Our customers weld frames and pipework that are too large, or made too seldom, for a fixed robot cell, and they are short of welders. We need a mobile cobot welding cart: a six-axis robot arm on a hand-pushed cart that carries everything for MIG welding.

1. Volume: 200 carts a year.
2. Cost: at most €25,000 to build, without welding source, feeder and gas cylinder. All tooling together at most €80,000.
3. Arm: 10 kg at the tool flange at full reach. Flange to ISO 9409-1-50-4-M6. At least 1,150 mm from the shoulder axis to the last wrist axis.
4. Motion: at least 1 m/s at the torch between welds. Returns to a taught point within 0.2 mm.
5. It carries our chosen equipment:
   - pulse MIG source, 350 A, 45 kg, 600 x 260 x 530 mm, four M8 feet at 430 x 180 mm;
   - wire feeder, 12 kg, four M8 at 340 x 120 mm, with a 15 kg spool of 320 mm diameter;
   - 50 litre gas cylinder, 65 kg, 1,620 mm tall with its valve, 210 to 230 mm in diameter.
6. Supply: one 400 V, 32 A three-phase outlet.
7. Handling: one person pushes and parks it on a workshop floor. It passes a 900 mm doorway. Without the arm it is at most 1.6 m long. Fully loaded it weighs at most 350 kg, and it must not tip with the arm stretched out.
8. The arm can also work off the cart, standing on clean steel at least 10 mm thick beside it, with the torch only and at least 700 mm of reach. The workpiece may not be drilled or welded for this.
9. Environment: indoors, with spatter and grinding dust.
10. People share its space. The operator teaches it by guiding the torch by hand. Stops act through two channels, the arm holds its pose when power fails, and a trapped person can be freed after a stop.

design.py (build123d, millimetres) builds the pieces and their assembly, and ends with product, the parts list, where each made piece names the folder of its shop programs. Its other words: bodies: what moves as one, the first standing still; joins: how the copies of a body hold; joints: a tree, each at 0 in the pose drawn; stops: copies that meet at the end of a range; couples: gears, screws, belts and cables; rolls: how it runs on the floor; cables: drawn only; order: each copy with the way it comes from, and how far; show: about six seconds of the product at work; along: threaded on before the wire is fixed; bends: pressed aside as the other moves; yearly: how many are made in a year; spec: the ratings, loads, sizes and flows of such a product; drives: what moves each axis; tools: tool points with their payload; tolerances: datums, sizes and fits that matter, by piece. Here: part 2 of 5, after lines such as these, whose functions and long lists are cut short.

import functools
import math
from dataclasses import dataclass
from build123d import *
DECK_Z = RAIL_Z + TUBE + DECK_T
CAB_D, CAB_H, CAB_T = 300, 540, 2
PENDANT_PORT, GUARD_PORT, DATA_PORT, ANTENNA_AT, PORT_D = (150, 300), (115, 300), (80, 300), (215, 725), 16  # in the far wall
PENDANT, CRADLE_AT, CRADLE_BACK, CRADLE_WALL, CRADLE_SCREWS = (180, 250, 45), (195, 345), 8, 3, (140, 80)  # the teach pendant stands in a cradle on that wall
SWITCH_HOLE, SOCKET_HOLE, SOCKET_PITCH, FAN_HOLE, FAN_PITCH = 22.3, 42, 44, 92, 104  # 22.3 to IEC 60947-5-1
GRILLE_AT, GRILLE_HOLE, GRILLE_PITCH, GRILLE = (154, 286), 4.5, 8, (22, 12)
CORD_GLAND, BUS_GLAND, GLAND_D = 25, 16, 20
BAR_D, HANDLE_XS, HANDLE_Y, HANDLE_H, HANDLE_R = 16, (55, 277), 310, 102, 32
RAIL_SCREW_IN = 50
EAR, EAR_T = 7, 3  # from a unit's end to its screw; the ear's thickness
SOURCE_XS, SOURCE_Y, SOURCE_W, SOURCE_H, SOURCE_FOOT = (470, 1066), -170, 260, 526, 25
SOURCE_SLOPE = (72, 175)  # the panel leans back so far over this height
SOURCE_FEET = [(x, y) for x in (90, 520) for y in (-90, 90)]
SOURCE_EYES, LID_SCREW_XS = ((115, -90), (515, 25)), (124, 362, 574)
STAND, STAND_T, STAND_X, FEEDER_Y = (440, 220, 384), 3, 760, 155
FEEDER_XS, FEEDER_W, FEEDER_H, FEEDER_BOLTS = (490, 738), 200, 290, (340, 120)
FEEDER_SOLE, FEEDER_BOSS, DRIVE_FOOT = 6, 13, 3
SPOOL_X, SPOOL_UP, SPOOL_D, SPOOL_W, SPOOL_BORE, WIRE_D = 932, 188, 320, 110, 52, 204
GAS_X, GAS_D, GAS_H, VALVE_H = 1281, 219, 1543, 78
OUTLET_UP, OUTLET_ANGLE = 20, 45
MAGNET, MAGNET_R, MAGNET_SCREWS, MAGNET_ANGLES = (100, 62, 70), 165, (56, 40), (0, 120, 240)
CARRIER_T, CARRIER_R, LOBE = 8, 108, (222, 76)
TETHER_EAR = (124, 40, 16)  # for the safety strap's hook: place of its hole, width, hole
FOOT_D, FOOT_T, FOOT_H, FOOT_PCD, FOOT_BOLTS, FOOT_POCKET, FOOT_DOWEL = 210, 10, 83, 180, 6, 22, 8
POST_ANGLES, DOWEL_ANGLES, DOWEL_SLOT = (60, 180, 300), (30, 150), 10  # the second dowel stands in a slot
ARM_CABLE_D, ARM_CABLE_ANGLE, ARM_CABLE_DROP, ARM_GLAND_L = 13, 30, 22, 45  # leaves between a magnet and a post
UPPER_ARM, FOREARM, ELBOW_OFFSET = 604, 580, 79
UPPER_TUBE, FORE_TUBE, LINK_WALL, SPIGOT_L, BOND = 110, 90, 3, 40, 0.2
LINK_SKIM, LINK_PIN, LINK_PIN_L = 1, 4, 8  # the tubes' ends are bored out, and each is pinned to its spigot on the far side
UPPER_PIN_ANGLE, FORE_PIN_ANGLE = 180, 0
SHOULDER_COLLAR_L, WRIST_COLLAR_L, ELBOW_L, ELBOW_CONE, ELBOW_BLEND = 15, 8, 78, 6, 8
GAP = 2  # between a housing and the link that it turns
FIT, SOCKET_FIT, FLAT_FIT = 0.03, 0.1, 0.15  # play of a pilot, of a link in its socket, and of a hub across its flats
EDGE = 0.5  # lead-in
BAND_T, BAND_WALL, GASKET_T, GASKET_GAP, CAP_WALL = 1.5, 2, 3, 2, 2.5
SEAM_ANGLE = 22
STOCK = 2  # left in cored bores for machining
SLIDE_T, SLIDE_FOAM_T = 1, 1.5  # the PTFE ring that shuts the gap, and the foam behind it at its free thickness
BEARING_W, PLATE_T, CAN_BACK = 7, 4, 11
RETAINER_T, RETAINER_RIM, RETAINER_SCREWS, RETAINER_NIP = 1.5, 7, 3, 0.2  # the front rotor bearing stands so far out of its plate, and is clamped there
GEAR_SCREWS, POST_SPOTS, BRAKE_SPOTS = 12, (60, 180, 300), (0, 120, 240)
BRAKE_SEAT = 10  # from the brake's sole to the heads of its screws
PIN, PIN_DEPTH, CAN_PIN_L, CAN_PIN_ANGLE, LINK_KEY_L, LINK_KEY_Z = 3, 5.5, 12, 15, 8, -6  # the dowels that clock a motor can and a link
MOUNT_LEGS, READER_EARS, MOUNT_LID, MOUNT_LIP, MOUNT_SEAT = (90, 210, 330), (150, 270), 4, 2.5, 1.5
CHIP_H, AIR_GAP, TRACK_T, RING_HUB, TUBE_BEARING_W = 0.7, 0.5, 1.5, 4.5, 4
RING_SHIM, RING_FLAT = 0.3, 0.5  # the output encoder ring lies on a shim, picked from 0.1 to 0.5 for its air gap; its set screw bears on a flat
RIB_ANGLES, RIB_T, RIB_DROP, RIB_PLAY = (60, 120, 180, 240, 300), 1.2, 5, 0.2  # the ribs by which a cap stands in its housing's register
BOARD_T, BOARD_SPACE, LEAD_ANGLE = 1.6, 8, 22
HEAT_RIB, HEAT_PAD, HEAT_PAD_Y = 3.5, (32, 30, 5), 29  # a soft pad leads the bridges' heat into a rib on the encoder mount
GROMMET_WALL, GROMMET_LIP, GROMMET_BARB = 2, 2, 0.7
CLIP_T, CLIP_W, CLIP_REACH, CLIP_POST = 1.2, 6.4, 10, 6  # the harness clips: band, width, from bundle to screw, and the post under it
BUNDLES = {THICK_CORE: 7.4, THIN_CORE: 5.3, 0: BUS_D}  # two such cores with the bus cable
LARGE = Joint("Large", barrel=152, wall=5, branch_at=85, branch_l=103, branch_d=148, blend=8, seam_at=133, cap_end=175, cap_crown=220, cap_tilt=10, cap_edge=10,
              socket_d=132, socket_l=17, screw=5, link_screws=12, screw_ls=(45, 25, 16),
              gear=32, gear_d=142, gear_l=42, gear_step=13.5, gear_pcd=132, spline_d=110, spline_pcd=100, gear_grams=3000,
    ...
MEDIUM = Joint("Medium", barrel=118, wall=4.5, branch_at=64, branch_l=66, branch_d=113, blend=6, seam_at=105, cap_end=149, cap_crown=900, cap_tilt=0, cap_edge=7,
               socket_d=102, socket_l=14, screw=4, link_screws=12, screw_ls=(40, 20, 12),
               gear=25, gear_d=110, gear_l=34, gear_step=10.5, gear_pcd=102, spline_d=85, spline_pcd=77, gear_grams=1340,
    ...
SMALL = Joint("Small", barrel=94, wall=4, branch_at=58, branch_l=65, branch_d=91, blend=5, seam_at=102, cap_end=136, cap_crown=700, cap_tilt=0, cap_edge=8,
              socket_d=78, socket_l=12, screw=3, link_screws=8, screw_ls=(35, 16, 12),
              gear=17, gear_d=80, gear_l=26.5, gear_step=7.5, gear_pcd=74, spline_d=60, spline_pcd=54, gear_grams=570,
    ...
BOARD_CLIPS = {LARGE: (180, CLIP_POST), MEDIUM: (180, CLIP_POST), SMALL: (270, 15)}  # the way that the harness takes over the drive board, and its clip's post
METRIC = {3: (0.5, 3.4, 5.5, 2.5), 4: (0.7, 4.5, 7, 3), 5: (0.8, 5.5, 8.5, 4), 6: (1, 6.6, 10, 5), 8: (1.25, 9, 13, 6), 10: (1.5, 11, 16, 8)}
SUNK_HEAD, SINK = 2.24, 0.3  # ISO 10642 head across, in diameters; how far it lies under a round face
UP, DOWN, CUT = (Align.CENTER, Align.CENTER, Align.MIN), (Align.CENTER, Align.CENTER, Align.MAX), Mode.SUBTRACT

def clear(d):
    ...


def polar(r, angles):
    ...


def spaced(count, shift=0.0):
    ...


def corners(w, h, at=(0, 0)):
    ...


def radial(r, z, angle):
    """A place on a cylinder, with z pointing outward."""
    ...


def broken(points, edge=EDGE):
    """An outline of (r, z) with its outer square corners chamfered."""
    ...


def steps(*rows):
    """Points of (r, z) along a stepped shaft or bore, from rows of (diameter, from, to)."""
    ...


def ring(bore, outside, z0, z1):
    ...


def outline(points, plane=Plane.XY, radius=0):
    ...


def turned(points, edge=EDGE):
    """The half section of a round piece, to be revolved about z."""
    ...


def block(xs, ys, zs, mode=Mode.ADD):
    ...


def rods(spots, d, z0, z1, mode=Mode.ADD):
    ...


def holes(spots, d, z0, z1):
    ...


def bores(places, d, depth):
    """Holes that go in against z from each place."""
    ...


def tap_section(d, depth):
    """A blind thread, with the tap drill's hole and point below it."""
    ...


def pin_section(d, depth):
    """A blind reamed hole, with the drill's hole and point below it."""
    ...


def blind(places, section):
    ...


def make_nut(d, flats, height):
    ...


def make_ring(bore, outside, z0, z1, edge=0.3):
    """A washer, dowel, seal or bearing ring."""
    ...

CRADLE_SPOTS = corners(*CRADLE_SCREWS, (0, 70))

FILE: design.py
def make_panel_unit(unit, fins):
    """A bought box with two fixing ears and cooling fins."""
    w, h, depth, _ = unit
    with BuildPart() as case:
        Box(w, h, depth, align=UP)
        Box(w + 4 * EAR, 20, EAR_T, align=UP)
        holes([(s * (w / 2 + EAR), 0) for s in (-1, 1)], clear(4), 0, EAR_T)
        if fins:
            with Locations((0, 0, depth)), GridLocations(0.7 * w / fins, 0, fins, 1):
                Box(0.3 * w / fins, 0.6 * h, 8, mode=CUT)
    return case.part


def make_stud(d, shank=0):
    """With washer, ring lug and nut."""
    with BuildPart() as stud:
        rods([(0, 0)], d, -shank, 12)
        rods([(0, 0)], 2.5 * d, 0, 2.5)
        block((-3, 3), (0, 14), (1.2, 2.5))
        extrude(outline(polar(d, spaced(6)), Plane.XY.offset(2.5)), 0.8 * d, dir=(0, 0, 1))
    return stud.part


def make_din_rail(length):
    half = [(12.5, 1), (12.5, 7.5), (17.5, 7.5), (17.5, 6.5), (13.5, 6.5), (13.5, 0)]
    with BuildPart() as rail:
        extrude(outline(half + [(-y, z) for y, z in half[::-1]], Plane.YZ), length / 2, both=True)
        holes([(s * (length / 2 - RAIL_SCREW_IN), 0) for s in (-1, 1)], clear(4), 0, 1)
    return rail.part


def make_rail_unit(w, h, depth, poles):
    """A bought unit whose spring foot grips the rail, with a row of terminals on each shoulder."""
    half = [(0, 7.5), (17.5, 7.5), (17.5, 6.5), (15.5, 6.5), (15.5, 4), (h / 2, 4), (h / 2, 0.7 * depth), (h / 4, 0.7 * depth), (h / 4, depth), (0, depth)]
    with BuildPart() as unit:
        extrude(outline(half[1:-1] + [(-y, z) for y, z in half[-2:0:-1]], Plane.YZ), w / 2, both=True)
        with Locations((0, 0, 0.7 * depth)), GridLocations(w / poles, 0.75 * h, poles, 2):
            Cylinder(2, 6, mode=CUT)
    return unit.part


def make_grab_handle():
    span = HANDLE_XS[1] - HANDLE_XS[0]
    with BuildPart() as handle:
        with BuildLine():
            FilletPolyline((0, 0, 0), (0, 0, HANDLE_H), (span, 0, HANDLE_H), (span, 0, 0), radius=HANDLE_R)
        with BuildSketch():
            Circle(BAR_D / 2)
        sweep()
        blind([Pos(x, 0, 0) * Rot(180, 0, 0) for x in (0, span)], tap_section(8, 14))
    return handle.part


def make_isolator_plate():
    with BuildPart() as plate:
        with BuildSketch():
            RectangleRounded(64, 68, 4)
        extrude(amount=16)
        rods([(0, 0)], 22, -12, 0)
        holes([(0, 0)], 10.1, -12, 16)
    return plate.part


def make_isolator_knob():
    with BuildPart() as knob:
        revolve(turned(steps((0, -11), (10, -11, 16.05), (64, 16.05), (61, 30), (56, 30), (54, 21), (0, 21)), 0), Axis.Z)
        with BuildSketch(Plane.XY.offset(20)):
            SlotOverall(62, 14)
        extrude(amount=20, taper=4)
        holes([(0, 0)], 5, 37, 40)  # its screw
        bores([radial(33, 25, angle) for angle in spaced(4, 0.5)], 6, 8)  # for padlocks
    return knob.part


def make_contact_block(w, h, depth):
    """Screws onto the neck of its switch from inside the wall."""
    with BuildPart() as contacts:
        rods([(0, 0)], 30, -CAB_T - 12, -CAB_T)
        block((-w / 2, w / 2), (-h / 2, h / 2), (-depth, -CAB_T - 12))
        holes([(0, 0)], 22, -CAB_T - 12, -CAB_T)
    return contacts.part


def make_stop_bezel():
    with BuildPart() as bezel:
        revolve(turned(steps((22, -12, 0), (30, 0, 8), (26, 13), (16.1, 13, -12))), Axis.Z)
    return bezel.part


def make_stop_head():
    with BuildPart() as head:
        revolve(turned(steps((0, -5), (16, -5, 18), (26, 18, 24), (38, 25, 33), (32, 38), (16, 40), (0, 40)), 0), Axis.Z)
    return head.part


def make_reset_button():
    with BuildPart() as button:
        revolve(turned(steps((0, -5), (16, -5, 17), (22, 17, 21), (0, 21))), Axis.Z)
    return button.part


def make_release_key():
    with BuildPart() as key:
        revolve(turned(steps((0, -5), (16, -5, 13.05), (20, 13.05, 16), (0, 16))), Axis.Z)
        extrude(outline([(-4, 15), (4, 15), (4, 22), (12, 26), (12, 42), (-12, 42), (-12, 26), (-4, 22)], Plane.YZ), 1, both=True)
    return key.part


def make_port(length):
    """A socket M12 to IEC 61076-2-101, with the plug or cap that is screwed onto it."""
    with BuildPart() as port:
        revolve(turned(steps((0, -10), (PORT_D, -10, 1), (15, 1, length - 4), (11, length), (0, length))), Axis.Z)
        extrude(outline(polar(11.5, spaced(6))), 5, dir=(0, 0, 1))
    return port.part


def make_antenna():
    with BuildPart() as antenna:
        revolve(turned(steps((0, -10), (PORT_D, -10, 0), (46, 0, 8), (36, 15), (0, 15))), Axis.Z)
    return antenna.part


PENDANT_STOP, PENDANT_LEAD = (60, PENDANT[1] - 28), Pos(-50, 0, PENDANT[2] / 2) * Rot(90, 0, 0)


def make_pendant():
    """Touch screen, enabling bar on its side, and the cable's boot below."""
    w, h, t = PENDANT
    with BuildPart() as pendant:
        with BuildSketch():
            RectangleRounded(w, h, 16, align=(Align.CENTER, Align.MIN))
        extrude(amount=t)
        fillet(pendant.edges().group_by(Axis.Z)[-1], 5)
        block((-70, 70), (20, h - 55), (t - 1.5, t), CUT)
        block((-w / 2 - 5, -w / 2), (h - 95, h - 25), (12, t - 14))
        with Locations(PENDANT_LEAD):
            Cone(8, 5, 30, align=UP)
    return pendant.part


def make_pendant_stop():
    with BuildPart() as head:
        revolve(turned(steps((0, 0), (18, 0, 9), (30, 10, 17), (22, 21), (0, 21)), 0), Axis.Z)
    return head.part


def make_pendant_cradle():
    half, depth = PENDANT[0] / 2 + 1, PENDANT[2] + 1
    with BuildPart() as cradle:
        block((-half - CRADLE_WALL, half + CRADLE_WALL), (-CRADLE_WALL, 140), (-CRADLE_BACK, 0))
        block((-half - CRADLE_WALL, half + CRADLE_WALL), (-CRADLE_WALL, 90), (0, depth + CRADLE_WALL))
        block((-half, half), (0, 90), (0, depth), CUT)
        block((28 - half, half - 28), (-CRADLE_WALL, 90), (10, depth + CRADLE_WALL), CUT)
        holes(CRADLE_SPOTS, 5, -CRADLE_BACK, -1)
    return cradle.part


def make_mains_socket():
    with BuildPart() as socket:
        with BuildSketch():
            RectangleRounded(56, 57, 3)
        extrude(amount=4)
        rods([(0, 0)], SOCKET_HOLE - 1, -26, 0)
        rods([(0, 0)], 48, 4, 4.8)
        holes(corners(SOCKET_PITCH, SOCKET_PITCH), clear(3), 0, 4)
        for x, y, angle in ((-9, 11, 0), (9, 11, 0), (0, 0, 0), (-8, -12, 30), (8, -12, -30)):
            with Locations(Pos(x, y, 0) * Rot(0, 0, angle)):
                Box(2.4, 8, 20, mode=CUT)
    return socket.part


def make_filter_fan():
    size, louvres = 116, 9
    with BuildPart() as fan:
        with BuildSketch():
            RectangleRounded(size, size, 3)
        extrude(amount=10)
        block((-45, 45), (-45, 45), (-44, 0))
        for k in range(louvres):
            y = (k - (louvres - 1) / 2) * 11.5
            extrude(outline([(y - 3.5, 10), (y + 1.5, 10), (y + 5.5, 6.5), (y + 0.5, 6.5)], Plane.YZ), size / 2 - 3, both=True, mode=CUT)
        revolve(turned(ring(34, 84, -44, 7), 0), Axis.Z, mode=CUT)
        with Locations((0, 0, -30)), PolarLocations(30, 7):
            Box(30, 14, 1.5, rotation=(30, 0, 0))
        holes(corners(FAN_PITCH, FAN_PITCH), 4, 0, 5.5)
    return fan.part


def make_filter_mat():
    with BuildPart() as mat:
        Box(GRILLE[0] * GRILLE_PITCH + 8, GRILLE[1] * GRILLE_PITCH + 6, 5, align=UP)
    return mat.part


# Welding source, feeder and gas

SOURCE_L = SOURCE_XS[1] - SOURCE_XS[0]
SOURCE_KNEE, SOURCE_EAVE = SOURCE_H - SOURCE_SLOPE[1], SOURCE_H - 38


def source_front(z):
    return SOURCE_SLOPE[0] * max(z - SOURCE_KNEE, 0) / SOURCE_SLOPE[1]


def make_source_case():
    side = [(4, SOURCE_FOOT), (SOURCE_L, SOURCE_FOOT), (SOURCE_L, SOURCE_EAVE), (4 + source_front(SOURCE_EAVE), SOURCE_EAVE), (4, SOURCE_KNEE)]
    with BuildPart() as case:
        extrude(outline(side, Plane.XZ), SOURCE_W / 2 - 3, both=True)
        fillet(case.edges().filter_by(Axis.Z).group_by(Axis.X)[-1], 15)
        rods(SOURCE_FEET, 40, 0, SOURCE_FOOT)
        holes(SOURCE_FEET, 8, 0, 16)
        for s in (-1, 1):
            with Locations((190, s * (SOURCE_W / 2 - 3), 210)), Locations(*[(x, 0, z) for x in (-50, 50) for z in range(-120, 121, 30)]):
                Box(80, 8, 10, mode=CUT)  # louvres
        with Locations(*[Pos(4, y, 90) * Rot(0, -90, 0) for y in (-70, 0, 70)]):
            Cylinder(17, 12, align=UP)  # work, control and torch sockets
    return case.part


LID_SCREWS = [Pos(x, -s * (SOURCE_W / 2 - 4), SOURCE_EAVE + 9) * Rot(s * 90, 0, 0) for s in (-1, 1) for x in LID_SCREW_XS]


def make_source_trim():
    """The moulded lid and the two front corner guards."""
    roof = [(source_front(SOURCE_EAVE), SOURCE_EAVE), (SOURCE_L + 2, SOURCE_EAVE), (SOURCE_L + 2, SOURCE_H - 22), (SOURCE_L - 16, SOURCE_H), (SOURCE_SLOPE[0] + 8, SOURCE_H), (SOURCE_SLOPE[0] - 4, SOURCE_H - 10)]
    guard = [(0, SOURCE_FOOT), (46, SOURCE_FOOT), (46, SOURCE_KNEE), (46 + source_front(SOURCE_EAVE), SOURCE_EAVE), (source_front(SOURCE_EAVE), SOURCE_EAVE), (0, SOURCE_KNEE)]
    with BuildPart() as trim:
        extrude(outline(roof, Plane.XZ), SOURCE_W / 2, both=True)
        chamfer(trim.edges().filter_by(Axis.X).group_by(Axis.Z)[-1], 8)
        for s in (-1, 1):
            extrude(outline(guard, Plane.XZ.offset(s * SOURCE_W / 2)), 12, dir=(0, s, 0))
        bores([spot * Pos(0, 0, 4) for spot in LID_SCREWS], 11, 4)
        bores(LID_SCREWS, 5, 10)
        add(make_source_case(), mode=CUT)
        holes(SOURCE_EYES, 8, SOURCE_H - 15, SOURCE_H)
    return trim.part


def make_source_panel():
    """Display and two knobs."""
    with BuildPart() as panel:
        Box(140, SOURCE_W - 26, 2, align=UP)
        with Locations((25, 0, 2)):
            Box(50, 110, 1, mode=CUT)
        rods([(-45, y) for y in (-80, 80)], 30, 2, 18)
    return panel.part


FEEDER_Z, FEEDER_L = DECK_Z + STAND[2], FEEDER_XS[1] - FEEDER_XS[0]
FEEDER_SPOTS, SPOOL_U = corners(*FEEDER_BOLTS, (STAND_X - FEEDER_XS[0], 0)), SPOOL_X - FEEDER_XS[0]
DRIVE_SCREWS, KNOB_AT = [(x, -59) for x in (135, 215)], (8, 30)
FEEDER_SLOPE, WIRE_UP, SPINDLE_Y = ((0, 151), (204, FEEDER_H)), 172, SPOOL_W / 2 + 12
WIRE_INLET, INLET_L = Pos(215, -17, WIRE_UP) * Rot(0, 90, 0), 60


def make_feeder_frame():
    cheek = [(0, 0), (FEEDER_L, 0), (FEEDER_L, FEEDER_H), FEEDER_SLOPE[1], FEEDER_SLOPE[0]]
    window = [(40, 60), (FEEDER_L - 28, 60), (FEEDER_L - 28, FEEDER_H - 22), (40, 140)]
    with BuildPart() as frame:
        block((0, SPOOL_U + 50), (-FEEDER_W / 2, FEEDER_W / 2), (0, FEEDER_SOLE))
        for s in (-1, 1):
            extrude(outline(cheek, Plane.XZ.offset(s * FEEDER_W / 2), 14), 4, dir=(0, s, 0))
        extrude(outline(window, Plane.XZ.offset(FEEDER_W / 2), 18), 4, dir=(0, 1, 0), mode=CUT)
        extrude(outline([(90, 212), (194, 282), (194, 286), (90, 216)], Plane.XZ), FEEDER_W / 2 - 2, both=True)  # brow
        extrude(outline([(SPOOL_U - 50, 2), (SPOOL_U + 50, 2), (SPOOL_U + 30, SPOOL_UP + 30), (SPOOL_U - 30, SPOOL_UP + 30)], Plane.XZ.offset(-SPINDLE_Y)), 12, dir=(0, 1, 0))
        bores([Pos(SPOOL_U, SPINDLE_Y, SPOOL_UP) * Rot(90, 0, 0)], 16, 12)
        rods(FEEDER_SPOTS, 18, 0, FEEDER_BOSS)
        holes(FEEDER_SPOTS, 8, 0, FEEDER_BOSS)
        holes(DRIVE_SCREWS, 5, 0, FEEDER_SOLE)
    return frame.part


def make_feeder_drive():
    """Gear motor, four-roll block and gas valve."""
    with BuildPart() as drive:
        block((120, 230), (-50, 60), (FEEDER_SOLE, 150))
        block((120, 230), (-68, -50), (FEEDER_SOLE, FEEDER_SOLE + DRIVE_FOOT))
        holes(DRIVE_SCREWS, clear(5), FEEDER_SOLE, FEEDER_SOLE + DRIVE_FOOT)
        block((60, 215), (-34, 0), (150, 200))
        extrude(outline([(60, 150), (232, 150), (232, 278), (196, 278), (60, 186)], Plane.XZ), 4, dir=(0, 1, 0))  # bulkhead
        with Locations(Pos(190, -20, 200)):
            Cylinder(17, 62, align=UP)  # pressure knob
        with Locations(Pos(160, 0, 185) * Rot(-90, 0, 0)):
            Cylinder(34, 85, align=UP)  # motor
        with Locations(*[Pos(x, -34, WIRE_UP + z) * Rot(90, 0, 0) for x, z in corners(50, 30, (150, 0))]):
            Cylinder(14, 10, align=UP)
        with Locations(Pos(60, -17, WIRE_UP) * Rot(0, -90, 0)):
            Cylinder(17, 50, align=UP)  # torch socket
        bores([WIRE_INLET], 12, 10)
    return drive.part


def make_wire_inlet():
    with BuildPart() as inlet:
        revolve(turned(steps((12, -10, 1), (16, 1, INLET_L), (6, INLET_L), (2, INLET_L - 6, -10))), Axis.Z)
        add(make_nut(12, 24, 10))
    return inlet.part


def make_feeder_panel():
    with BuildPart() as panel:
        with BuildSketch():
            RectangleRounded(62, 150, 8)
        extrude(amount=2)
        rods([KNOB_AT], 6.02, 2, 14)
    return panel.part


def make_feeder_knob():
    with BuildPart() as knob:
        revolve(turned(steps((0, 12), (6, 12, 0), (32, 0), (27, 22), (0, 22)), 2), Axis.Z)
    return knob.part


def make_spool_spindle():
    with BuildPart() as spindle:
        revolve(turned(steps((0, -SPINDLE_Y - 12), (16, -SPINDLE_Y - 12, -SPINDLE_Y), (24, -SPINDLE_Y, 30), (32, 30, 36), (0, 36))), Axis.Z)
    return spindle.part


def make_spool_hub():
    back, end = 0.6 - SPINDLE_Y, SPOOL_W / 2 + 10
    with BuildPart() as hub:
        revolve(turned(steps((24.1, back), (80, back, -SPOOL_W / 2), (SPOOL_BORE - 0.1, -SPOOL_W / 2, SPOOL_W / 2 - 1), (48, SPOOL_W / 2 - 1, end), (0, end, 36.1), (34, 36.1, 29.9), (24.1, 29.9))), Axis.Z)
    return hub.part


def make_spool():
    with BuildPart() as spool:
        revolve(turned(steps((SPOOL_D, -SPOOL_W / 2, 4 - SPOOL_W / 2), (110, 4 - SPOOL_W / 2, SPOOL_W / 2 - 4), (SPOOL_D, SPOOL_W / 2 - 4, SPOOL_W / 2), (SPOOL_BORE, SPOOL_W / 2, -SPOOL_W / 2)), 0), Axis.Z)
        with BuildSketch():
            with PolarLocations(0, 4, 5):
                add(outline([(0, 0), *polar(SPOOL_D, (-27, 27))]))
            Circle(136, mode=Mode.INTERSECT)
            Circle(92, mode=CUT)
        extrude(amount=SPOOL_W, both=True, mode=CUT)
    return spool.part


OUTLET = radial(28, GAS_H + OUTLET_UP, OUTLET_ANGLE)


def make_gas_cylinder():
    r, shoulder = GAS_D / 2, 88
    with BuildPart() as cylinder:
        with BuildSketch(Plane.XZ):
            with BuildLine():
                Polyline((r, GAS_H - shoulder), (r, 10), (r - 10, 0), (0, 0), (0, GAS_H), (r - shoulder, GAS_H))
                RadiusArc((r - shoulder, GAS_H), (r, GAS_H - shoulder), shoulder)
            make_face()
        revolve(axis=Axis.Z)
        extrude(outline(polar(34, spaced(8, 0.5)), Plane.XY.offset(GAS_H - 5)), 39, dir=(0, 0, 1))
        revolve(turned(steps((0, GAS_H + 34), (44, GAS_H + 34, GAS_H + 38), (53, GAS_H + 38, GAS_H + VALVE_H), (0, GAS_H + VALVE_H)), 4), Axis.Z)  # handwheel
        with Locations((0, 0, GAS_H + 49)):
            Torus(27, 2, mode=CUT)
        with Locations(OUTLET):
            Cylinder(10.9, 18, align=UP)  # outlet W21.8 x 1/14
    return cylinder.part


def make_regulator():
    with BuildPart() as regulator:
        revolve(turned(steps((21.8, 4), (30, 4, 22), (16, 22, 32), (44, 32, 66), (26, 66, 74), (8, 74, 88), (0, 88, 18), (21.8, 18))), Axis.Z)
    return regulator.part


def make_mains_plug():
    with BuildPart() as plug:
        revolve(turned(steps((0, 0), (26, 0), (34, 25), (72, 40, 120), (57, 120, 165), (0, 165))), Axis.Z)  # IEC 60309, 32 A
    return plug.part


def make_work_clamp():
    with BuildPart() as clamp:
        revolve(turned(steps((0, 0), (80, 0, 22), (24, 22, 50), (0, 50)), 1), Axis.Z)
    return clamp.part


# Magnetic base and foot

MAGNET_SPOTS = [tuple(Vector(p).rotate(Axis.Z, a))[:2] for a in MAGNET_ANGLES for p in corners(*MAGNET_SCREWS, (MAGNET_R, 0))]
FOOT_SPOTS, FOOT_DOWELS = polar(FOOT_PCD / 2, spaced(FOOT_BOLTS)), polar(FOOT_PCD / 2, DOWEL_ANGLES)


def make_carrier_plate():
    with BuildPart() as plate:
        with BuildSketch() as star:
            Circle(CARRIER_R)
            with PolarLocations(LOBE[0] / 2, len(MAGNET_ANGLES)):
                Rectangle(*LOBE)
            fillet(star.vertices(), 14)
            with Locations((-TETHER_EAR[0] / 2, 0)):
                SlotOverall(TETHER_EAR[0] + TETHER_EAR[1], TETHER_EAR[1])
        extrude(amount=CARRIER_T)
        for spots, d in ((MAGNET_SPOTS, clear(6)), (polar(MAGNET_R, MAGNET_ANGLES), 13), (FOOT_SPOTS, clear(10)), (FOOT_DOWELS, FOOT_DOWEL), ([(0, 0)], GLAND_D), ([(-TETHER_EAR[0], 0)], TETHER_EAR[2])):
            holes(spots, d, 0, CARRIER_T)
    return plate.part


def make_magnet():
    with BuildPart() as magnet:
        with BuildSketch():
            RectangleRounded(*MAGNET[:2], 18)
        extrude(amount=MAGNET[2])
        holes(corners(*MAGNET_SCREWS), 6, MAGNET[2] - 12, MAGNET[2])
        holes([(0, 0)], 12.1, MAGNET[2] - 25, MAGNET[2])
        bores([Pos(x, s * MAGNET[1] / 2, z) * Rot(-s * 90, 0, 0) for s in (-1, 1) for x, z in corners(50, 30, (0, 26))], 6, 4)
    return magnet.part


def make_magnet_handle():
    with BuildPart() as handle:
        rods([(0, 0)], 12, MAGNET[2] - 24.95, MAGNET[2] + 32)
        with Locations(Pos(0, 0, MAGNET[2] + 32) * Rot(90, 0, 0)):
            Cylinder(7.5, 78)
    return handle.part


def make_arm_socket():
    """With the arm cable's plug in it."""
    with BuildPart() as socket:
        revolve(turned(steps((0, -10), (GLAND_D, -10, 0), (34, 0, 6), (28, 6, 36), (20, 45), (0, 45))), Axis.Z)
    return socket.part


def make_elbow_gland():
    """Grips the arm cable under the carrier plate; it is turned to its way before its lock ring is tightened."""
    with BuildPart() as gland:
        rods([(0, 0)], GLAND_D, 0, 10)
        rods([(0, 0)], 28, 0, -ARM_CABLE_DROP - 14)
        with Locations(radial(0, -ARM_CABLE_DROP, 0)):
            Cylinder(12, ARM_GLAND_L, align=UP)
        extrude(outline([(y, z - ARM_CABLE_DROP) for y, z in polar(15, spaced(6))], Plane.YZ.offset(ARM_GLAND_L - 18)), 10, dir=(1, 0, 0))
        holes([(0, 0)], ARM_CABLE_D + 1, -ARM_CABLE_DROP, 10)
        bores([radial(ARM_GLAND_L, -ARM_CABLE_DROP, 0)], ARM_CABLE_D, ARM_GLAND_L)
    return gland.part


def socket_steps(j):
    """The bore and shoulder in which an output flange or a collar sits."""
    return [(j.socket_d / 2 + EDGE, -GAP), (j.socket_d / 2, -GAP - EDGE), (j.socket_d / 2, j.flange_z)]


def link_spots(j, r):
    return [radial(r, -GAP - j.socket_l / 2, a) for a in spaced(j.link_screws, 0.5)]


def link_key(j):
    return radial(j.socket_d / 2, LINK_KEY_Z, 0)


def sunk_holes(j, frame):
    """The ring of countersunk holes under a joint's band, and the slot for the dowel that clocks the link."""
    with Locations(frame * Pos(j.socket_d / 2 - 1, 0, LINK_KEY_Z - PIN)):
        Box((j.band_d - j.socket_d) / 2 + 2, PIN + FIT, PIN - LINK_KEY_Z - GAP, align=(Align.MIN, Align.CENTER, Align.MIN), mode=CUT)
    top = SUNK_HEAD * j.screw / 2 + SINK
    blind([frame * spot for spot in link_spots(j, j.band_d / 2)], [(0, 0.5), (top + 0.5, 0.5), (clear(j.screw) / 2, clear(j.screw) / 2 - top), (clear(j.screw) / 2, -9), (0, -9)])


def cut_socket(j, frame):
    revolve(frame * turned([(0, -GAP), *socket_steps(j), (0, j.flange_z)], 0), Axis(frame), mode=CUT)
    revolve(frame * turned(ring(j.band_d, j.branch_d + 4, j.flange_z, -GAP), 0), Axis(frame), mode=CUT)
    sunk_holes(j, frame)


def foot_section():
    j, top = LARGE, FOOT_H - LARGE.socket_l
    return broken(steps((FOOT_D, 0, FOOT_T), (j.branch_d, top - 5, top), (j.band_d, top, FOOT_H), (j.socket_d, FOOT_H, top), (j.socket_d - 8, top, top - 8), (152, 0)))


def make_foot():
    with BuildPart() as foot:
        revolve(turned(foot_section(), 0), Axis.Z)
        holes(FOOT_SPOTS, FOOT_POCKET, FOOT_T, FOOT_H)
        holes(FOOT_SPOTS, clear(10), 0, FOOT_T)
        blind([Pos(x, y, 0) * Rot(180, 0, 0) for x, y in FOOT_DOWELS], pin_section(FOOT_DOWEL, 9))
        with BuildSketch():
            with Locations(FOOT_DOWELS[1]):
                SlotOverall(DOWEL_SLOT, FOOT_DOWEL)
        extrude(amount=9, mode=CUT)
        sunk_holes(LARGE, Pos(0, 0, FOOT_H + GAP))
    return foot.part


# Joint housings and caps

def socket_frame(j):
    """Where the output of the joint that sits in this housing's branch lies."""
    return Plane((j.branch_l + GAP, 0, j.branch_at), (0, 0, 1), (1, 0, 0)).location


def seam(j, lift=0.0):
    return (Plane.XY.offset(j.seam_at) * Rot(0, -SEAM_ANGLE, 0)) * Pos(0, 0, lift)


def spigot_d(tube):
    return tube - 2 * LINK_WALL + LINK_SKIM - BOND


def link_pin(tube, z):
    """On the tube's skin, so far along it."""
    return radial(tube / 2, z, UPPER_PIN_ANGLE if tube == UPPER_TUBE else FORE_PIN_ANGLE)


def spigot_section(tube, z0, z1):
    """With a lead-in that draws the adhesive in."""
    return steps((spigot_d(tube), z0, z1 - 1), (spigot_d(tube) - 2, z1))


def can_pin(j):
    return polar(j.gear_pcd / 2, [CAN_PIN_ANGLE])


def register_z(j):
    """The floor of the bore in which the cap's ribs stand."""
    return round(j.seam_at - j.register_d / 2 * math.tan(math.radians(SEAM_ANGLE)) - RIB_DROP - 1)


@functools.cache
def housing_skin(j):
    """Barrel and branch, blended, running on past all three ends."""
    with BuildPart() as skin:
        with Locations((0, 0, -10)):
            Cylinder(j.barrel / 2, j.cap_end + 20, align=UP, rotation=(0, 0, 180))
        with BuildSketch(Plane.YZ):
            with Locations((0, j.branch_at)):
                Circle(j.branch_d / 2)
        extrude(amount=j.branch_l + 10)
        fillet(skin.edges().filter_by(GeomType.BSPLINE), j.blend)
    return skin.part


@functools.cache
def housing_room(j, reach=40):
    """The cored hollow, with a ring across the barrel for the drive's seat, and stock for the cap's register."""
    inside, seat = j.barrel - 2 * j.wall, j.seat_z - STOCK
    barrel = steps((0, -reach), (j.gear_d - 2 * STOCK, -reach, seat), (j.can_d - 2 * STOCK, seat, j.ring_z), (inside - 2, j.ring_z), (inside, j.ring_z + 1, register_z(j) - 5),
                   (j.register_d - 2 * STOCK, register_z(j) - 2, j.cap_end + reach), (0, j.cap_end + reach))
    if j is MEDIUM:
        mouth = steps((j.branch_d - 2 * j.wall, -14), (spigot_d(UPPER_TUBE) - 8, -7, SPIGOT_L + reach), (0, SPIGOT_L + reach))
    else:
        mouth = steps((j.branch_d - 2 * j.wall, j.flange_z - 6), (j.socket_d - 8, j.flange_z - 4, j.flange_z + STOCK), (j.socket_d - 2 * STOCK, j.flange_z + 2 * STOCK, reach), (0, reach))
    with BuildPart() as room:
        revolve(socket_frame(j) * turned(steps((0, -j.branch_l), (j.branch_d - 2 * j.wall, -j.branch_l)) + mouth, 0), Axis(socket_frame(j)))
        Cylinder(j.barrel / 2 - 0.5, j.ring_z + 1.5, align=UP, mode=CUT)
        revolve(turned(barrel, 0), Axis.Z)
    return room.part


def make_housing(j):
    """The elbow's housing ends in a spigot for the upper arm's tube, the others in a socket."""
    with BuildPart() as housing:
        add(housing_skin(j))
        for end in (Plane.XY, -Plane(seam(j)), -Plane.YZ.offset(j.branch_l)):
            split(bisect_by=end)
        if j is MEDIUM:
            revolve(socket_frame(j) * turned([(0, -GAP), *spigot_section(UPPER_TUBE, -GAP, SPIGOT_L - GAP), (0, SPIGOT_L - GAP)], 0), Axis(socket_frame(j)))
            bores([socket_frame(j) * link_pin(UPPER_TUBE, SPIGOT_L / 2 - GAP)], LINK_PIN, 10)
        else:
            cut_socket(j, socket_frame(j))
        add(housing_room(j), mode=CUT)
        bore = j.gear_d + 0.4
        revolve(turned(steps((0, 0), (bore + 2 * EDGE, 0), (bore, EDGE, j.seat_z), (j.can_d, j.seat_z, j.ring_z), (0, j.ring_z)), 0), Axis.Z, mode=CUT)
        holes(polar(j.gear_pcd / 2, spaced(GEAR_SCREWS)), j.screw, j.seat_z, j.ring_z + 1.5)
        blind([Pos(*can_pin(j)[0], j.seat_z) * Rot(180, 0, 0)], pin_section(PIN, PIN_DEPTH))
        holes([(0, 0)], j.register_d, register_z(j), j.cap_end)
    return housing.part


@functools.cache
def cap_body(j, inset=0.0):
    """A drafted barrel under a shallow dome with a round edge."""
    r, low = j.barrel / 2 + 0.8 - inset, j.seam_at - j.barrel / 4
    with BuildPart() as body:
        with Locations((0, 0, low)):
            Cone(r, r - 100 * math.tan(math.radians(0.9)), 100, align=UP)
        with Locations(Pos(0, 0, j.cap_end) * Rot(0, -j.cap_tilt, 0) * Pos(0, 0, -j.cap_crown) * Rot(0, 90, 0)):
            Sphere(j.cap_crown - inset, mode=Mode.INTERSECT)
        fillet(body.faces().filter_by(GeomType.SPHERE).edges(), j.cap_edge - inset)
    return body.part


def cap_spots(j):
    return polar(j.post_pcd / 2, POST_SPOTS)

def cap_ribs(j, inner, outer):
    """Each begins below the seam, and thickens with its draft toward the dome."""
    with BuildPart() as ribs:
        for angle, (x, _) in zip(RIB_ANGLES, polar(j.register_d / 2, RIB_ANGLES)):
            with BuildSketch(Plane(Rot(0, 0, angle) * Pos(0, 0, j.seam_at + x * math.tan(math.radians(SEAM_ANGLE)) - RIB_DROP))):
                with Locations((inner, 0)):
                    Rectangle(outer - inner, RIB_T, align=(Align.MIN, Align.CENTER))
            extrude(amount=90, taper=-0.5)
    return ribs.part


def make_cap(j):
    """Stands on the three posts over the drive board, with its ribs in the housing's register and its rim on the gasket."""
    seat, rib = j.top_z + j.cap_post, j.board_d / 2 + 0.8 if j is not LARGE else j.register_d / 2 - 5
    with BuildPart() as cap:
        add(cap_body(j))
        add(cap_body(j, CAP_WALL), mode=CUT)
        add(cap_ribs(j, rib, j.barrel / 2 - 1.5))
        split(bisect_by=Plane(seam(j, GASKET_GAP)))
        add(cap_ribs(j, rib, j.register_d / 2 - RIB_PLAY))
        with Locations(*[(x, y, seat) for x, y in cap_spots(j)]):
            Cone(4.8, 5.4, 30, align=UP)
        add(cap_body(j, 0), mode=Mode.INTERSECT)
        ceiling = min(cap.faces().filter_by(GeomType.SPHERE), key=lambda face: (round(face.radius), -face.area))
        fillet([edge for root in ceiling.inner_wires() for edge in root.edges()], 1)
        with Locations(*[(x, y, seat + 2) for x, y in cap_spots(j)]):
            Cone(3, 3.6, 30, align=UP, mode=CUT)
        holes(cap_spots(j), clear(3), seat, seat + 2)
    return cap.part


def screw_cover_spots(j):
    """On the dome, over each of the cap's screws."""
    centre = Vector(0, 0, j.cap_end) - Vector(0, 0, j.cap_crown).rotate(Axis.Y, -j.cap_tilt)
    rays = [Vector(x - centre.X, y, math.sqrt(j.cap_crown ** 2 - (x - centre.X) ** 2 - y ** 2)) for x, y in cap_spots(j)]
    return [Plane(centre + ray, z_dir=ray).location for ray in rays]


def make_screw_cover():
    return make_ring(0, 11, -0.02, 0.18, 0)


def make_cap_gasket(j):
    stretch = 1 / math.cos(math.radians(SEAM_ANGLE))
    with BuildPart() as gasket:
        with BuildSketch():
            Ellipse(j.barrel / 2 * stretch, j.barrel / 2)
            Ellipse((j.register_d + 1) / 2 * stretch, (j.register_d + 1) / 2, mode=CUT)
        extrude(amount=GASKET_T)
    return gasket.part


def make_band(j):
    """At its free size, 1 mm under its groove, where shoulder and gap foam keep it."""
    with BuildPart() as band:
        revolve(turned(ring(j.branch_d - 2 * BAND_WALL, j.branch_d, j.flange_z + 0.1, -GAP - 0.1), 0), Axis.Z)
    return band.part


def gap_ring_section(j):
    return ring(j.socket_d + 0.2, j.barrel - 2, -SLIDE_T, 0)


def make_gap_ring(j):
    """Slides on the housing's front face, and shuts the joint against dust and spatter."""
    with BuildPart() as gap_ring:
        revolve(turned(gap_ring_section(j), 0), Axis.Z)
    return gap_ring.part


def make_gap_foam(j):
    """The link squeezes it by a third, and it presses the gap ring onto the housing."""
    with BuildPart() as foam:
        revolve(turned(ring(j.socket_d - SOCKET_FIT, j.branch_d - 0.4, 0, SLIDE_FOAM_T), 0), Axis.Z)
    return foam.part


# The drive in each joint

def gear_spots(j):
    return polar(j.gear_pcd / 2, spaced(GEAR_SCREWS))


def spline_spots(j):
    return polar(j.spline_pcd / 2, spaced(j.link_screws))


def flatted(j, z0, z1, play=0.04):
    """Cuts a hub's bore, with the two flats by which the rotor shaft drives it."""
    with BuildSketch(Plane.XY.offset(z0), mode=Mode.PRIVATE) as bore:
        Circle((j.seat_d + play) / 2)
        Rectangle(2 * j.seat_d, j.flats + FLAT_FIT, mode=Mode.INTERSECT)
    extrude(bore.sketch, z1 - z0, mode=CUT)


def roller_track(j, play=0.0):
    middle, r = (j.gear_step + j.gear_l - 3) / 2, j.spline_d / 2 + play
    return [(r, middle - 3), (r + 3, middle), (r, middle + 3)]


def make_output_bearing(j):
    """The crossed roller bearing's outer ring."""
    with BuildPart() as outer:
        revolve(turned([*steps((j.gear_d, j.gear_l - 3, j.gear_step), (j.spline_d + 0.06, j.gear_step)), *roller_track(j, 0.03), (j.spline_d / 2 + 0.03, j.gear_l - 3)]), Axis.Z)
        holes(gear_spots(j), clear(j.screw), 0, j.gear_l)
    return outer.part


def make_circular_spline(j):
    """One with the crossed roller bearing's inner ring."""
    end = j.gear_l - 4.5
    with BuildPart() as spline:
        revolve(turned([(j.spline_d / 2, 0), *roller_track(j), *steps((j.spline_d, end), (j.teeth_d + 4, end, j.cam_z), (j.teeth_d + 0.1, j.cam_z, 0))]), Axis.Z)
        holes(spline_spots(j), j.screw, 0, 3 * j.screw)
    return spline.part


def make_flexspline(j):
    back = j.gear_l - 3
    with BuildPart() as hat:
        revolve(turned(steps((j.teeth_d, 2, back), (j.gear_d, back, j.gear_l), (j.stator_d, j.gear_l, back + 0.7), (j.teeth_d - 1.4, back + 0.7, 2)), 0), Axis.Z)
        holes(gear_spots(j), clear(j.screw), 0, j.gear_l)
    return hat.part


def make_wave_generator(j):
    with BuildPart() as cam:
        rods([(0, 0)], j.teeth_d - 1.5, 3, j.cam_z)
        for z in (2, j.cam_z - 1):  # the ball row of the flexible bearing
            revolve(turned(ring(0.78 * j.teeth_d, 0.92 * j.teeth_d, z, z + 2), 0), Axis.Z, mode=CUT)
        flatted(j, 3, j.cam_z)
        revolve(turned([(0, j.cam_z), (j.seat_d / 2 + 0.3, j.cam_z), (j.flats / 2, j.cam_z - 1), (0, j.cam_z - 1)], 0), Axis.Z, mode=CUT)
    return cam.part


def bearing_plate_section(j):
    front, back = j.gear_l - 1.5, j.retainer_z
    return broken(steps((j.stator_d - FIT, front, j.gear_l), (j.gear_d, j.gear_l, j.plate_z), (j.stator_d - FIT, j.plate_z, back), (j.bearing_d, back, j.gear_l), (j.bearing_d - 3, j.gear_l, front)), 0.3)


def retainer_spots(j):
    return polar(j.bearing_d / 2 + RETAINER_RIM / 2, spaced(RETAINER_SCREWS))


def make_bearing_plate(j):
    """Centres the gear on the motor can and holds the front rotor bearing, which takes the wave generator's thrust both ways."""
    with BuildPart() as plate:
        revolve(turned(bearing_plate_section(j), 0), Axis.Z)
        holes(gear_spots(j), clear(j.screw), j.gear_l, j.plate_z)
        holes(can_pin(j), PIN + 0.1, j.gear_l, j.plate_z)
        holes(retainer_spots(j), 3, 0, j.retainer_z)
    return plate.part


def make_bearing_retainer(j):
    with BuildPart() as retainer:
        with BuildSketch():
            Circle(j.bearing_d / 2 + RETAINER_RIM)
            Circle(j.bearing_d / 2 - 1.5, mode=CUT)
        extrude(amount=RETAINER_T)
        holes(retainer_spots(j), clear(3), 0, RETAINER_T)
    return retainer.part


def snap_groove(j):
    """Its diameter and its two flanks."""
    d, _, t = j.snap_ring
    return d, j.gear_l - t, j.gear_l + 0.1


def make_snap_ring(j):
    d, width, t = j.snap_ring
    with BuildPart() as snap_ring:
        revolve(turned(ring(d, d + 2 * width, j.gear_l - t, j.gear_l), 0), Axis.Z)
        block((-1.5, 1.5), (0, -d), (0, j.gear_l), CUT)
    return snap_ring.part


def motor_can_section(j):
    shoulder, lip = j.stack_z + j.stack, j.floor_z + BEARING_W + j.spring[2]
    return broken(steps((j.gear_d, j.plate_z, j.seat_z), (j.can_d - 2 * FIT, j.seat_z, j.ring_z), (j.can_d - 1, j.ring_z + 1, j.back_z - MOUNT_LIP - 0.5),
                        (j.mount_pilot - FIT, j.back_z - MOUNT_LIP - 0.5, j.back_z), (j.bearing_d - 8, j.back_z, lip),
                        (j.bearing_d, lip, j.floor_z), (j.stator_d - 2, j.floor_z, shoulder), (j.stator_d, shoulder, j.plate_z)))


def mount_spots(j):
    return polar(j.mount_pcd / 2, MOUNT_LEGS)


def can_spots(j):
    return polar(j.brake_pcd / 2, BRAKE_SPOTS) + mount_spots(j)


def lead_spot(j):
    """The phase leads leave through the can's back, between brake and encoder mount."""
    return Rot(0, 0, LEAD_ANGLE) * Pos(max(j.stator_d / 2 - 5, j.brake_d / 2 + 3.5), 0, j.back_z)


LEAD_DEPTH = CAN_BACK + 3


def make_motor_can(j):
    with BuildPart() as can:
        revolve(turned(motor_can_section(j), 0), Axis.Z)
        holes(gear_spots(j), clear(j.screw), j.plate_z, j.seat_z)
        holes(can_pin(j), PIN + 0.1, j.plate_z, j.seat_z)
        blind([Pos(x, y, j.back_z) for x, y in can_spots(j)], tap_section(3, 7))
        bores([lead_spot(j)], j.lead_hole, LEAD_DEPTH)
    return can.part


def make_lead_bush(j):
    return make_ring(j.lead_hole - 1.2, j.lead_hole + 0.4, -4.8, -0.6, 0.2)


def make_stator(j):
    ends, z0, z1 = (j.stator_l - j.stack) / 2, j.stack_z, j.stack_z + j.stack
    outer, inner = j.stator_d - 5, j.air_d + 2.6
    with BuildPart() as stator:
        revolve(turned(steps((j.stator_d - 0.05, z0, z1), (outer, z1, z1 + ends), (inner, z1 + ends, z1), (j.air_d, z1, z0), (inner, z0, z0 - ends), (outer, z0 - ends, z0))), Axis.Z)
        for z in (z0 - ends, z1 + ends):
            with Locations((0, 0, z)), PolarLocations((outer + inner) / 4, 18):
                Box(outer - inner, 1, ends, mode=CUT)  # between the coils
    return stator.part


def make_rotor(j):
    with BuildPart() as rotor:
        revolve(turned(ring(j.rotor_bore, j.air_d - 1.2, j.stack_z - 2, j.stack_z + j.stack + 2)), Axis.Z)
    return rotor.part


def rotor_shaft_section(j):
    front, hub, collar = -j.seal_w, j.stack_z - 2, j.stack_z + j.stack + 2
    journal, shoulder, end = j.journal + 0.01, j.journal + 3.5, j.nose_z + 4
    return broken(steps((j.nose_d, front, 2.5), (j.seat_d, 2.5, j.cam_z), (j.journal - 0.1, j.cam_z, j.gear_l - 1), (journal, j.gear_l - 0.5, j.gear_l + BEARING_W), (shoulder, j.gear_l + BEARING_W, hub),
                        (j.rotor_bore - FIT, hub, collar), (j.rotor_bore + 3, collar, collar + 2), (shoulder, collar + 2, j.floor_z), (journal, j.floor_z, j.back_z - 2),
                        (j.seat_d, j.back_z - 2, j.nose_z), (j.nose_d, j.nose_z, end), (j.shaft_bore, end, front)), 0.3)


def shaft_flats(j):
    return (2.5, j.cam_z), (j.back_z - 2, j.nose_z)


def hub_holes(j):
    """Only the largest rotor hub has room to be lightened."""
    return (polar((j.rotor_bore + j.journal + 3) / 4, spaced(8)), 14) if j is LARGE else ([], 0)


def make_rotor_shaft(j):
    groove_d, *flanks = snap_groove(j)
    with BuildPart() as shaft:
        revolve(turned(rotor_shaft_section(j), 0), Axis.Z)
        revolve(turned(ring(groove_d, j.bearing_d, *flanks), 0), Axis.Z, mode=CUT)
        for zs in shaft_flats(j):
            for s in (-1, 1):
                block((-j.seat_d, j.seat_d), (s * j.flats / 2, s * j.seat_d), zs, CUT)
        if j is LARGE:
            holes(*hub_holes(j), 0, j.back_z)
    return shaft.part


def ring_wall(bore, outside):
    return round(0.16 * (outside - bore), 1)


def ball_track(bore, outside, width, play=0.0):
    wall = ring_wall(bore, outside)
    r = bore / 2 + wall + play
    return [(r, 0.3), (r, 0.35 * width), (r - 0.4 * wall, width / 2), (r, 0.65 * width), (r, width - 0.3)]


def make_inner_ring(bore, outside, width):
    rim = bore + 2 * ring_wall(bore, outside)
    with BuildPart() as inner:
        revolve(turned([*steps((bore, width, 0), (rim, 0)), *ball_track(bore, outside, width)[1:-1], (rim / 2, width)], 0.3), Axis.Z)
    return inner.part


def make_outer_ring(bore, outside, width):
    rim = outside - 2 * ring_wall(bore, outside)
    with BuildPart() as outer:
        revolve(turned(steps((outside, 0, width), (rim, width, width - 0.3)) + ball_track(bore, outside, width, 0.025)[::-1] + steps((rim, 0.3, 0)), 0.3), Axis.Z)
    return outer.part


def make_bearing_inner(j):
    return make_inner_ring(j.journal, j.bearing_d, BEARING_W)


def make_bearing_outer(j):
    return make_outer_ring(j.journal, j.bearing_d, BEARING_W)


def make_tube_bearing_inner(j):
    return make_inner_ring(j.tube_seat, j.tube_bearing_d, TUBE_BEARING_W)


def make_tube_bearing_outer(j):
    return make_outer_ring(j.tube_seat, j.tube_bearing_d, TUBE_BEARING_W)


def make_wave_spring(j):
    """Three waves, at their fitted height. It lies in the rear bearing's own bore, on the outer ring."""
    bore, t, height, _ = j.spring
    wave = [j.floor_z + BEARING_W + (height - t) * (1 + math.cos(math.radians(3 * a))) / 2 for a in spaced(36)]
    rims = [Edge.make_spline([Vector(x, y, z) for (x, y), z in zip(polar(d / 2, spaced(36)), wave)], periodic=True) for d in (bore, j.bearing_d - 0.4)]
    with BuildPart() as spring:
        extrude(Face.make_surface_from_curves(*rims), t, dir=(0, 0, 1))
    return spring.part


def brake_disc_zs(j):
    return j.back_z + j.brake_l - 6, j.back_z + j.brake_l - 2.5


def make_brake(j):
    """Coil, springs, armature and pressure plate, round the slot in which the disc runs."""
    z0, z1 = brake_disc_zs(j)
    top, bore, slot = j.back_z + j.brake_l, j.journal + 4, j.brake_pcd - 7
    with BuildPart() as brake:
        revolve(turned(steps((j.brake_d, j.back_z, top), (bore, top, z1 + 0.1), (slot, z1 + 0.1, z0 - 0.1), (bore, z0 - 0.1, j.back_z))), Axis.Z)
        holes(polar(j.brake_pcd / 2, BRAKE_SPOTS), clear(3), j.back_z, top)
        holes(polar(j.brake_pcd / 2, BRAKE_SPOTS), 6, j.back_z + BRAKE_SEAT, top)
    return brake.part


def make_brake_disc(j):
    """Floats along the shaft's two flats, between armature and pressure plate."""
    z0, z1 = brake_disc_zs(j)
    with BuildPart() as disc:
        rods([(0, 0)], j.brake_pcd - 8, z0, z1)
        rods([(0, 0)], j.journal + 3, z0 - 6, z1)
        flatted(j, z0 - 6, z1)
    return disc.part


def motor_ring_screw(j):
    """The head of its set screw, which a key reaches over the housing's low rim."""
    return radial(j.nose_d / 2 + 4, j.nose_z + 2, 180)


def output_ring_screw(j):
    return radial(j.ring_seat / 2 - RING_FLAT + 4, j.track_z + RING_HUB / 2, 180)


def make_motor_encoder_ring(j):
    face = j.track_z
    with BuildPart() as encoder:
        revolve(turned(steps((j.nose_d + 0.02, j.nose_z), (j.journal + 22, j.nose_z, face), (j.journal + 10, face, j.nose_z + 4), (j.nose_d + 0.02, j.nose_z + 4)), 0.3), Axis.Z)
        bores([motor_ring_screw(j) * Pos(0, 0, 10)], 3, 15)
    return encoder.part


def make_output_encoder_ring(j):
    face, sole, top = j.track_z, j.track_z - TRACK_T, j.track_z + RING_HUB
    with BuildPart() as encoder:
        revolve(turned(steps((j.journal + 8, sole, face), (j.ring_hub_d, face, top), (j.ring_seat + 0.02, top, sole)), 0.2), Axis.Z)
        bores([output_ring_screw(j)], 3, 5)
    return encoder.part


def make_ring_shim(j):
    return make_ring(j.ring_seat + 0.1, j.shim_d, j.shim_z, j.shim_z + RING_SHIM, 0)


def reader_spots(j):
    return polar(j.skirt_d / 2 + 2, READER_EARS)


def rib_z(j):
    """The top of the rib under the bridges; the wrists' boards need none."""
    return j.lid_z + HEAT_RIB * (j is not SMALL)


def encoder_mount_section(j):
    sole, under, seat = j.back_z - MOUNT_LIP, j.reader_z + BOARD_T, j.tube_bearing_z + TUBE_BEARING_W + 0.5
    return broken(steps((j.mount_d, sole, rib_z(j)), (j.boss_d, rib_z(j), seat + 1), (j.tube_bearing_d - 2, seat + 1, seat), (j.tube_bearing_d, seat, j.tube_bearing_z),
                        (j.ring_hub_d + 2, j.tube_bearing_z, under), (j.skirt_d, under, j.back_z), (j.mount_pilot, j.back_z, sole)), 0.3)


def make_encoder_mount(j):
    """Three legs on the can's pilot; bored in one setting for the reader and for the cable tube's rear bearing."""
    under = j.reader_z + BOARD_T
    with BuildPart() as mount:
        revolve(turned(encoder_mount_section(j), 0), Axis.Z)
        for angle in MOUNT_LEGS:
            with Locations(Rot(0, 0, angle + 180) * Pos(j.window_r, 0, under)):
                Box(j.mount_d, j.mount_d, under - j.back_z + MOUNT_LIP, align=(Align.MIN, Align.CENTER, Align.MAX), mode=CUT)
        if j is not SMALL:
            for s in (-1, 1):
                block((s * j.rib_w / 2, s * j.mount_d), (-j.mount_d, j.mount_d), (j.lid_z, rib_z(j)), CUT)
            block((-j.rib_w, j.rib_w), (-j.mount_d, -j.rib_w / 2), (j.lid_z, rib_z(j)), CUT)
        holes(mount_spots(j), clear(3), j.back_z, j.lid_z)
        holes(mount_spots(j), 6, j.lid_z - MOUNT_SEAT, rib_z(j))
        holes(cap_spots(j) + reader_spots(j), 3, under, j.lid_z)
    return mount.part


def make_encoder_reader(j):
    with BuildPart() as reader:
        with BuildSketch():
            Circle((j.skirt_d - FIT) / 2)
            with Locations(*reader_spots(j)):
                Circle(4)
                Circle(clear(3) / 2, mode=CUT)
            with Locations(*cap_spots(j)):
                Circle(2, mode=CUT)
            Circle(j.ring_hub_d / 2 + 0.75, mode=CUT)
        extrude(amount=BOARD_T)
        with Locations((0, j.journal / 2 + 8, 0), (0, -j.journal / 2 - 3, 0)):
            Box(5, 3.5, CHIP_H, align=DOWN)
    return reader.part


def plugs(j):
    """Each socket on the drive board: the middle of its mouth, the way that it faces (None: upward), and the pitch of its poles. Those of brake and encoder lie underneath."""
    under = {"brake": ((j.board_flat - 1, -4.5), 0, 0), "encoder": ((j.board_flat - 1, 5.5), 0, 0)}
    if j is SMALL:
        return {"shaft power": ((0, -32), None, 3.96), "shaft bus": ((0, -24), None, 0), "branch power": ((20, -13), None, 3.96), "branch bus": ((16, -0.5), None, 0), "motor": ((20, 13.5), None, 3.96), **under}
    return {"shaft power": ((-8, -36.5), 180, 7.2 if j is LARGE else -5), "shaft bus": ((-17, -21.5), 180, 0), "branch power": ((28, -17), 0, -7.2), "branch bus": ((24, 0), None, 0),
            "motor": ((41, 19), 0, 2.85) if j is LARGE else ((31, 18.7), 0, 3.5), **under}


MOTOR_PEG, MOTOR_PEG_D = tuple(Vector(plugs(LARGE)["motor"][0]) - Vector(8.6, 0))[:2], 3  # the large board's motor socket is a Mega-Fit, 23 A


def clip_spot(j, heading=0):
    """Where the post of a harness clip stands, beside the harness's way."""
    return [tuple(Vector(j.clip_r, CLIP_REACH).rotate(Axis.Z, heading))[:2]]


def board_holes(j):
    return cap_spots(j) + clip_spot(j, BOARD_CLIPS[j][0])


def make_drive_board(j):
    """Round, with a flat that leaves the leads a way to the branch."""
    with BuildPart() as board:
        with BuildSketch():
            Circle(j.board_d / 2)
            with Locations((j.board_flat, 0)):
                Rectangle(j.board_d, j.board_d, align=(Align.MIN, Align.CENTER), mode=CUT)
            Circle(j.board_bore / 2, mode=CUT)
            with Locations(*board_holes(j)):
                Circle(1.6, mode=CUT)
        extrude(amount=BOARD_T)
        if j is LARGE:
            holes([MOTOR_PEG], MOTOR_PEG_D, 0, BOARD_T)
    return board.part


def make_heat_pad(j):
    """At its free thickness; the board and the parts under it press into it."""
    with BuildPart() as pad:
        with Locations((0, HEAT_PAD_Y, rib_z(j))):
            Box(*HEAT_PAD, align=UP)
    return pad.part


def make_grommet(j):
    """Lines a board's bore. It is slit, and is pushed in after the harness."""
    top = BOARD_T + GROMMET_LIP
    with BuildPart() as grommet:
        revolve(turned(steps((j.board_bore - 1, -GROMMET_LIP), (j.board_bore + 2 * GROMMET_BARB, 0), (j.board_bore, 0, BOARD_T), (j.grommet_d, BOARD_T, top),
                             (j.board_bore - 2 * GROMMET_WALL, top, -GROMMET_LIP))), Axis.Z)
    return grommet.part


def make_harness_clip(core):
    """Shut round a bundle that runs along x."""
    r = BUNDLES[core] / 2
    with BuildPart() as clip:
        with BuildSketch(Plane.YZ):
            Rectangle(CLIP_REACH + 3.5, 2 * CLIP_T, align=Align.MIN)
            with Locations((0, r + CLIP_T)):
                Circle(r + CLIP_T)
                Circle(r, mode=CUT)
        extrude(amount=CLIP_W / 2, both=True)
        holes([(0, CLIP_REACH)], clear(3), 0, 2 * CLIP_T)
    return clip.part


def cable_tube_section(j):
    end = j.tube_bearing_z + TUBE_BEARING_W + 1.5
    return broken(steps((j.ring_seat - 0.04, j.tube_z, -j.seal_w), (j.tube_d, -j.seal_w, j.shim_z), (j.ring_seat - 0.02, j.shim_z, j.tube_bearing_z),
                        (j.tube_seat + 0.005, j.tube_bearing_z, end), (j.tube_bore, end, j.tube_z)), 0.2)


def make_cable_tube(j):
    """Turns with the output, and runs in a bearing at its rear end: carries the harness through the rotor shaft, and the output's angle back to the encoder."""
    with BuildPart() as tube:
        revolve(turned(cable_tube_section(j), 0), Axis.Z)
        block((RING_FLAT - j.ring_seat / 2, -j.tube_d), (-j.tube_d, j.tube_d), (j.track_z, j.tube_bearing_z), CUT)
    return tube.part


def hub_steps(j, floor):
    """The pilot for the circular spline and the seats of lip seal and cable tube."""
    return steps((j.tube_bore, floor, j.tube_z), (j.ring_seat, j.tube_z, -j.seal_w - 0.5), (j.seal_d, -j.seal_w - 0.5, 0), (j.spline_d + FIT, 0, GAP))


def output_flange_section(j):
    recess = j.spline_pcd - 4 * j.screw
    return broken(steps((j.socket_d - SOCKET_FIT, GAP, j.flange_z), (recess, j.flange_z, j.web_z)) + hub_steps(j, j.web_z))


def link_tap_depth(j):
    return j.screw_ls[2] - (j.band_d - j.socket_d) / 2 + SINK + 1.5 * METRIC[j.screw][0]


def output_seat_z(j):
    return j.flange_z + j.screw + 1


def flange_web(j):
    """The face of the output flange at which the harness comes out."""
    return Pos(0, 0, j.web_z) * Rot(180, 0, 0)


CLIP_TAP = 6.8


def make_output_flange(j):
    with BuildPart() as flange:
        revolve(turned(output_flange_section(j), 0), Axis.Z)
        holes(spline_spots(j), clear(j.screw), j.flange_z, 0)
        holes(spline_spots(j), METRIC[j.screw][2] + 0.5, j.flange_z, output_seat_z(j))
        blind(link_spots(j, j.socket_d / 2), tap_section(j.screw, link_tap_depth(j)))
        blind([link_key(j)], pin_section(PIN, PIN_DEPTH))
        blind([flange_web(j) * Pos(*clip_spot(j)[0])], tap_section(3, CLIP_TAP))
    return flange.part


def make_lip_seal(j):
    with BuildPart() as seal:
        revolve(turned(steps((j.seal_d + 0.2, -j.seal_w, 0), (j.seal_d - 2, 0, 1 - j.seal_w), (j.nose_d + 2.5, 1 - j.seal_w, 0), (j.nose_d - 0.3, -1, -1.5), (j.nose_d + 1, -j.seal_w)), 0), Axis.Z)
    return seal.part


# Links

UPPER_TUBE_X = LARGE.branch_l + GAP + SHOULDER_COLLAR_L
UPPER_TUBE_L = UPPER_ARM - UPPER_TUBE_X - MEDIUM.branch_l
FORE_TUBE_L = FOREARM - ELBOW_L - SMALL.branch_l - GAP - WRIST_COLLAR_L


def link_tube_section(d, length):
    bore, seat = d - 2 * LINK_WALL, spigot_d(d) + BOND
    return steps((d, 0, length), (seat + 1, length), (seat, length - EDGE, length - SPIGOT_L - 1), (bore, length - SPIGOT_L - 2, SPIGOT_L + 2), (seat, SPIGOT_L + 1, EDGE), (seat + 1, 0))


def tube_pins(d, length):
    return [link_pin(d, z) for z in (SPIGOT_L / 2, length - SPIGOT_L / 2)]


def make_link_tube(d, length):
    with BuildPart() as tube:
        revolve(turned(link_tube_section(d, length), 0), Axis.Z)
        bores(tube_pins(d, length), LINK_PIN, 2 * LINK_WALL)
    return tube.part


def collar_section(j, tube, length):
    bore, face = spigot_d(tube) - 8, 0.2 - GAP
    rim = steps((j.branch_d, face, 5), (tube + 3, length)) if j is LARGE else steps((j.branch_d, face, length))
    mouth = steps((bore, 0), (j.socket_d - 20, -2, j.flange_z)) if j is LARGE else steps((bore, 14), (j.socket_d - 16, 4, j.flange_z))
    inside = steps((bore, length + SPIGOT_L)) + mouth
    return broken(steps((j.socket_d - SOCKET_FIT, j.flange_z, face)) + rim + spigot_section(tube, length, length + SPIGOT_L) + inside)


def make_collar(j, tube, length):
    """Bonded and pinned into a link's tube, and screwed into a housing's branch."""
    with BuildPart() as collar:
        revolve(turned(collar_section(j, tube, length), 0), Axis.Z)
        bores(link_spots(j, j.socket_d / 2), j.screw, 12)
        bores([link_key(j)], PIN, 12)
        bores([link_pin(tube, length + SPIGOT_L / 2)], LINK_PIN, 10)
    return collar.part


def elbow_leg(points, along_x, blend=0):
    """One leg of the elbow fitting, round at the corner and cut at the mitre. points: (r, distance from the corner), outward."""
    r = points[0][0]
    with BuildPart() as leg:
        with BuildSketch(Plane.XZ) as half:
            with BuildLine():
                RadiusArc((0, -r), (r, 0), -r)
                Polyline((r, 0), *points, (0, points[-1][1]), (0, -r))
            make_face()
            if blend:
                fillet(half.vertices().sort_by_distance(points[0])[0], blend)
        revolve(axis=Axis.Z)
        split(bisect_by=Plane((0, 0, 0), z_dir=(-1, 0, 1)))
    return Pos(0, 0, -ELBOW_OFFSET) * (Rot(0, 90, 0) * Rot(0, 0, 180) if along_x else Location()) * leg.part


def elbow_skin(stock=0.0):
    j, end = MEDIUM, ELBOW_L + SPIGOT_L
    spigot = steps((spigot_d(FORE_TUBE) + 2 * stock, ELBOW_L + stock, end + 2 * stock)) if stock else spigot_section(FORE_TUBE, ELBOW_L, end)
    with BuildPart() as skin:
        add(elbow_leg(steps((j.branch_d, ELBOW_OFFSET - GAP + 2 * stock)), False))
        add(elbow_leg(steps((j.branch_d, ELBOW_L - ELBOW_CONE), (FORE_TUBE + 3, ELBOW_L - 0.5), (FORE_TUBE + 2, ELBOW_L + stock)) + spigot, True, ELBOW_BLEND))
    return skin.part


def elbow_room(reach=40):
    j, shoulder = MEDIUM, ELBOW_OFFSET + MEDIUM.flange_z
    inside = j.branch_d - 2 * j.wall
    with BuildPart() as room:
        add(elbow_leg(steps((inside, shoulder - 6), (j.socket_d - 8, shoulder - 4, shoulder + STOCK), (j.socket_d - 2 * STOCK, shoulder + 2 * STOCK, ELBOW_OFFSET + reach)), False))
        add(elbow_leg(steps((inside, ELBOW_L - ELBOW_CONE - 4), (spigot_d(FORE_TUBE) - 8, ELBOW_L + 1, ELBOW_L + SPIGOT_L + reach)), True, ELBOW_BLEND / 2))
    return room.part


ELBOW_PIN = Pos(0, 0, -ELBOW_OFFSET) * Rot(0, 90, 0) * link_pin(FORE_TUBE, ELBOW_L + SPIGOT_L / 2)


def make_elbow_fitting():
    with BuildPart() as fitting:
        add(elbow_skin())
        add(elbow_room(), mode=CUT)
        cut_socket(MEDIUM, Location())
        bores([ELBOW_PIN], LINK_PIN, 10)
    return fitting.part
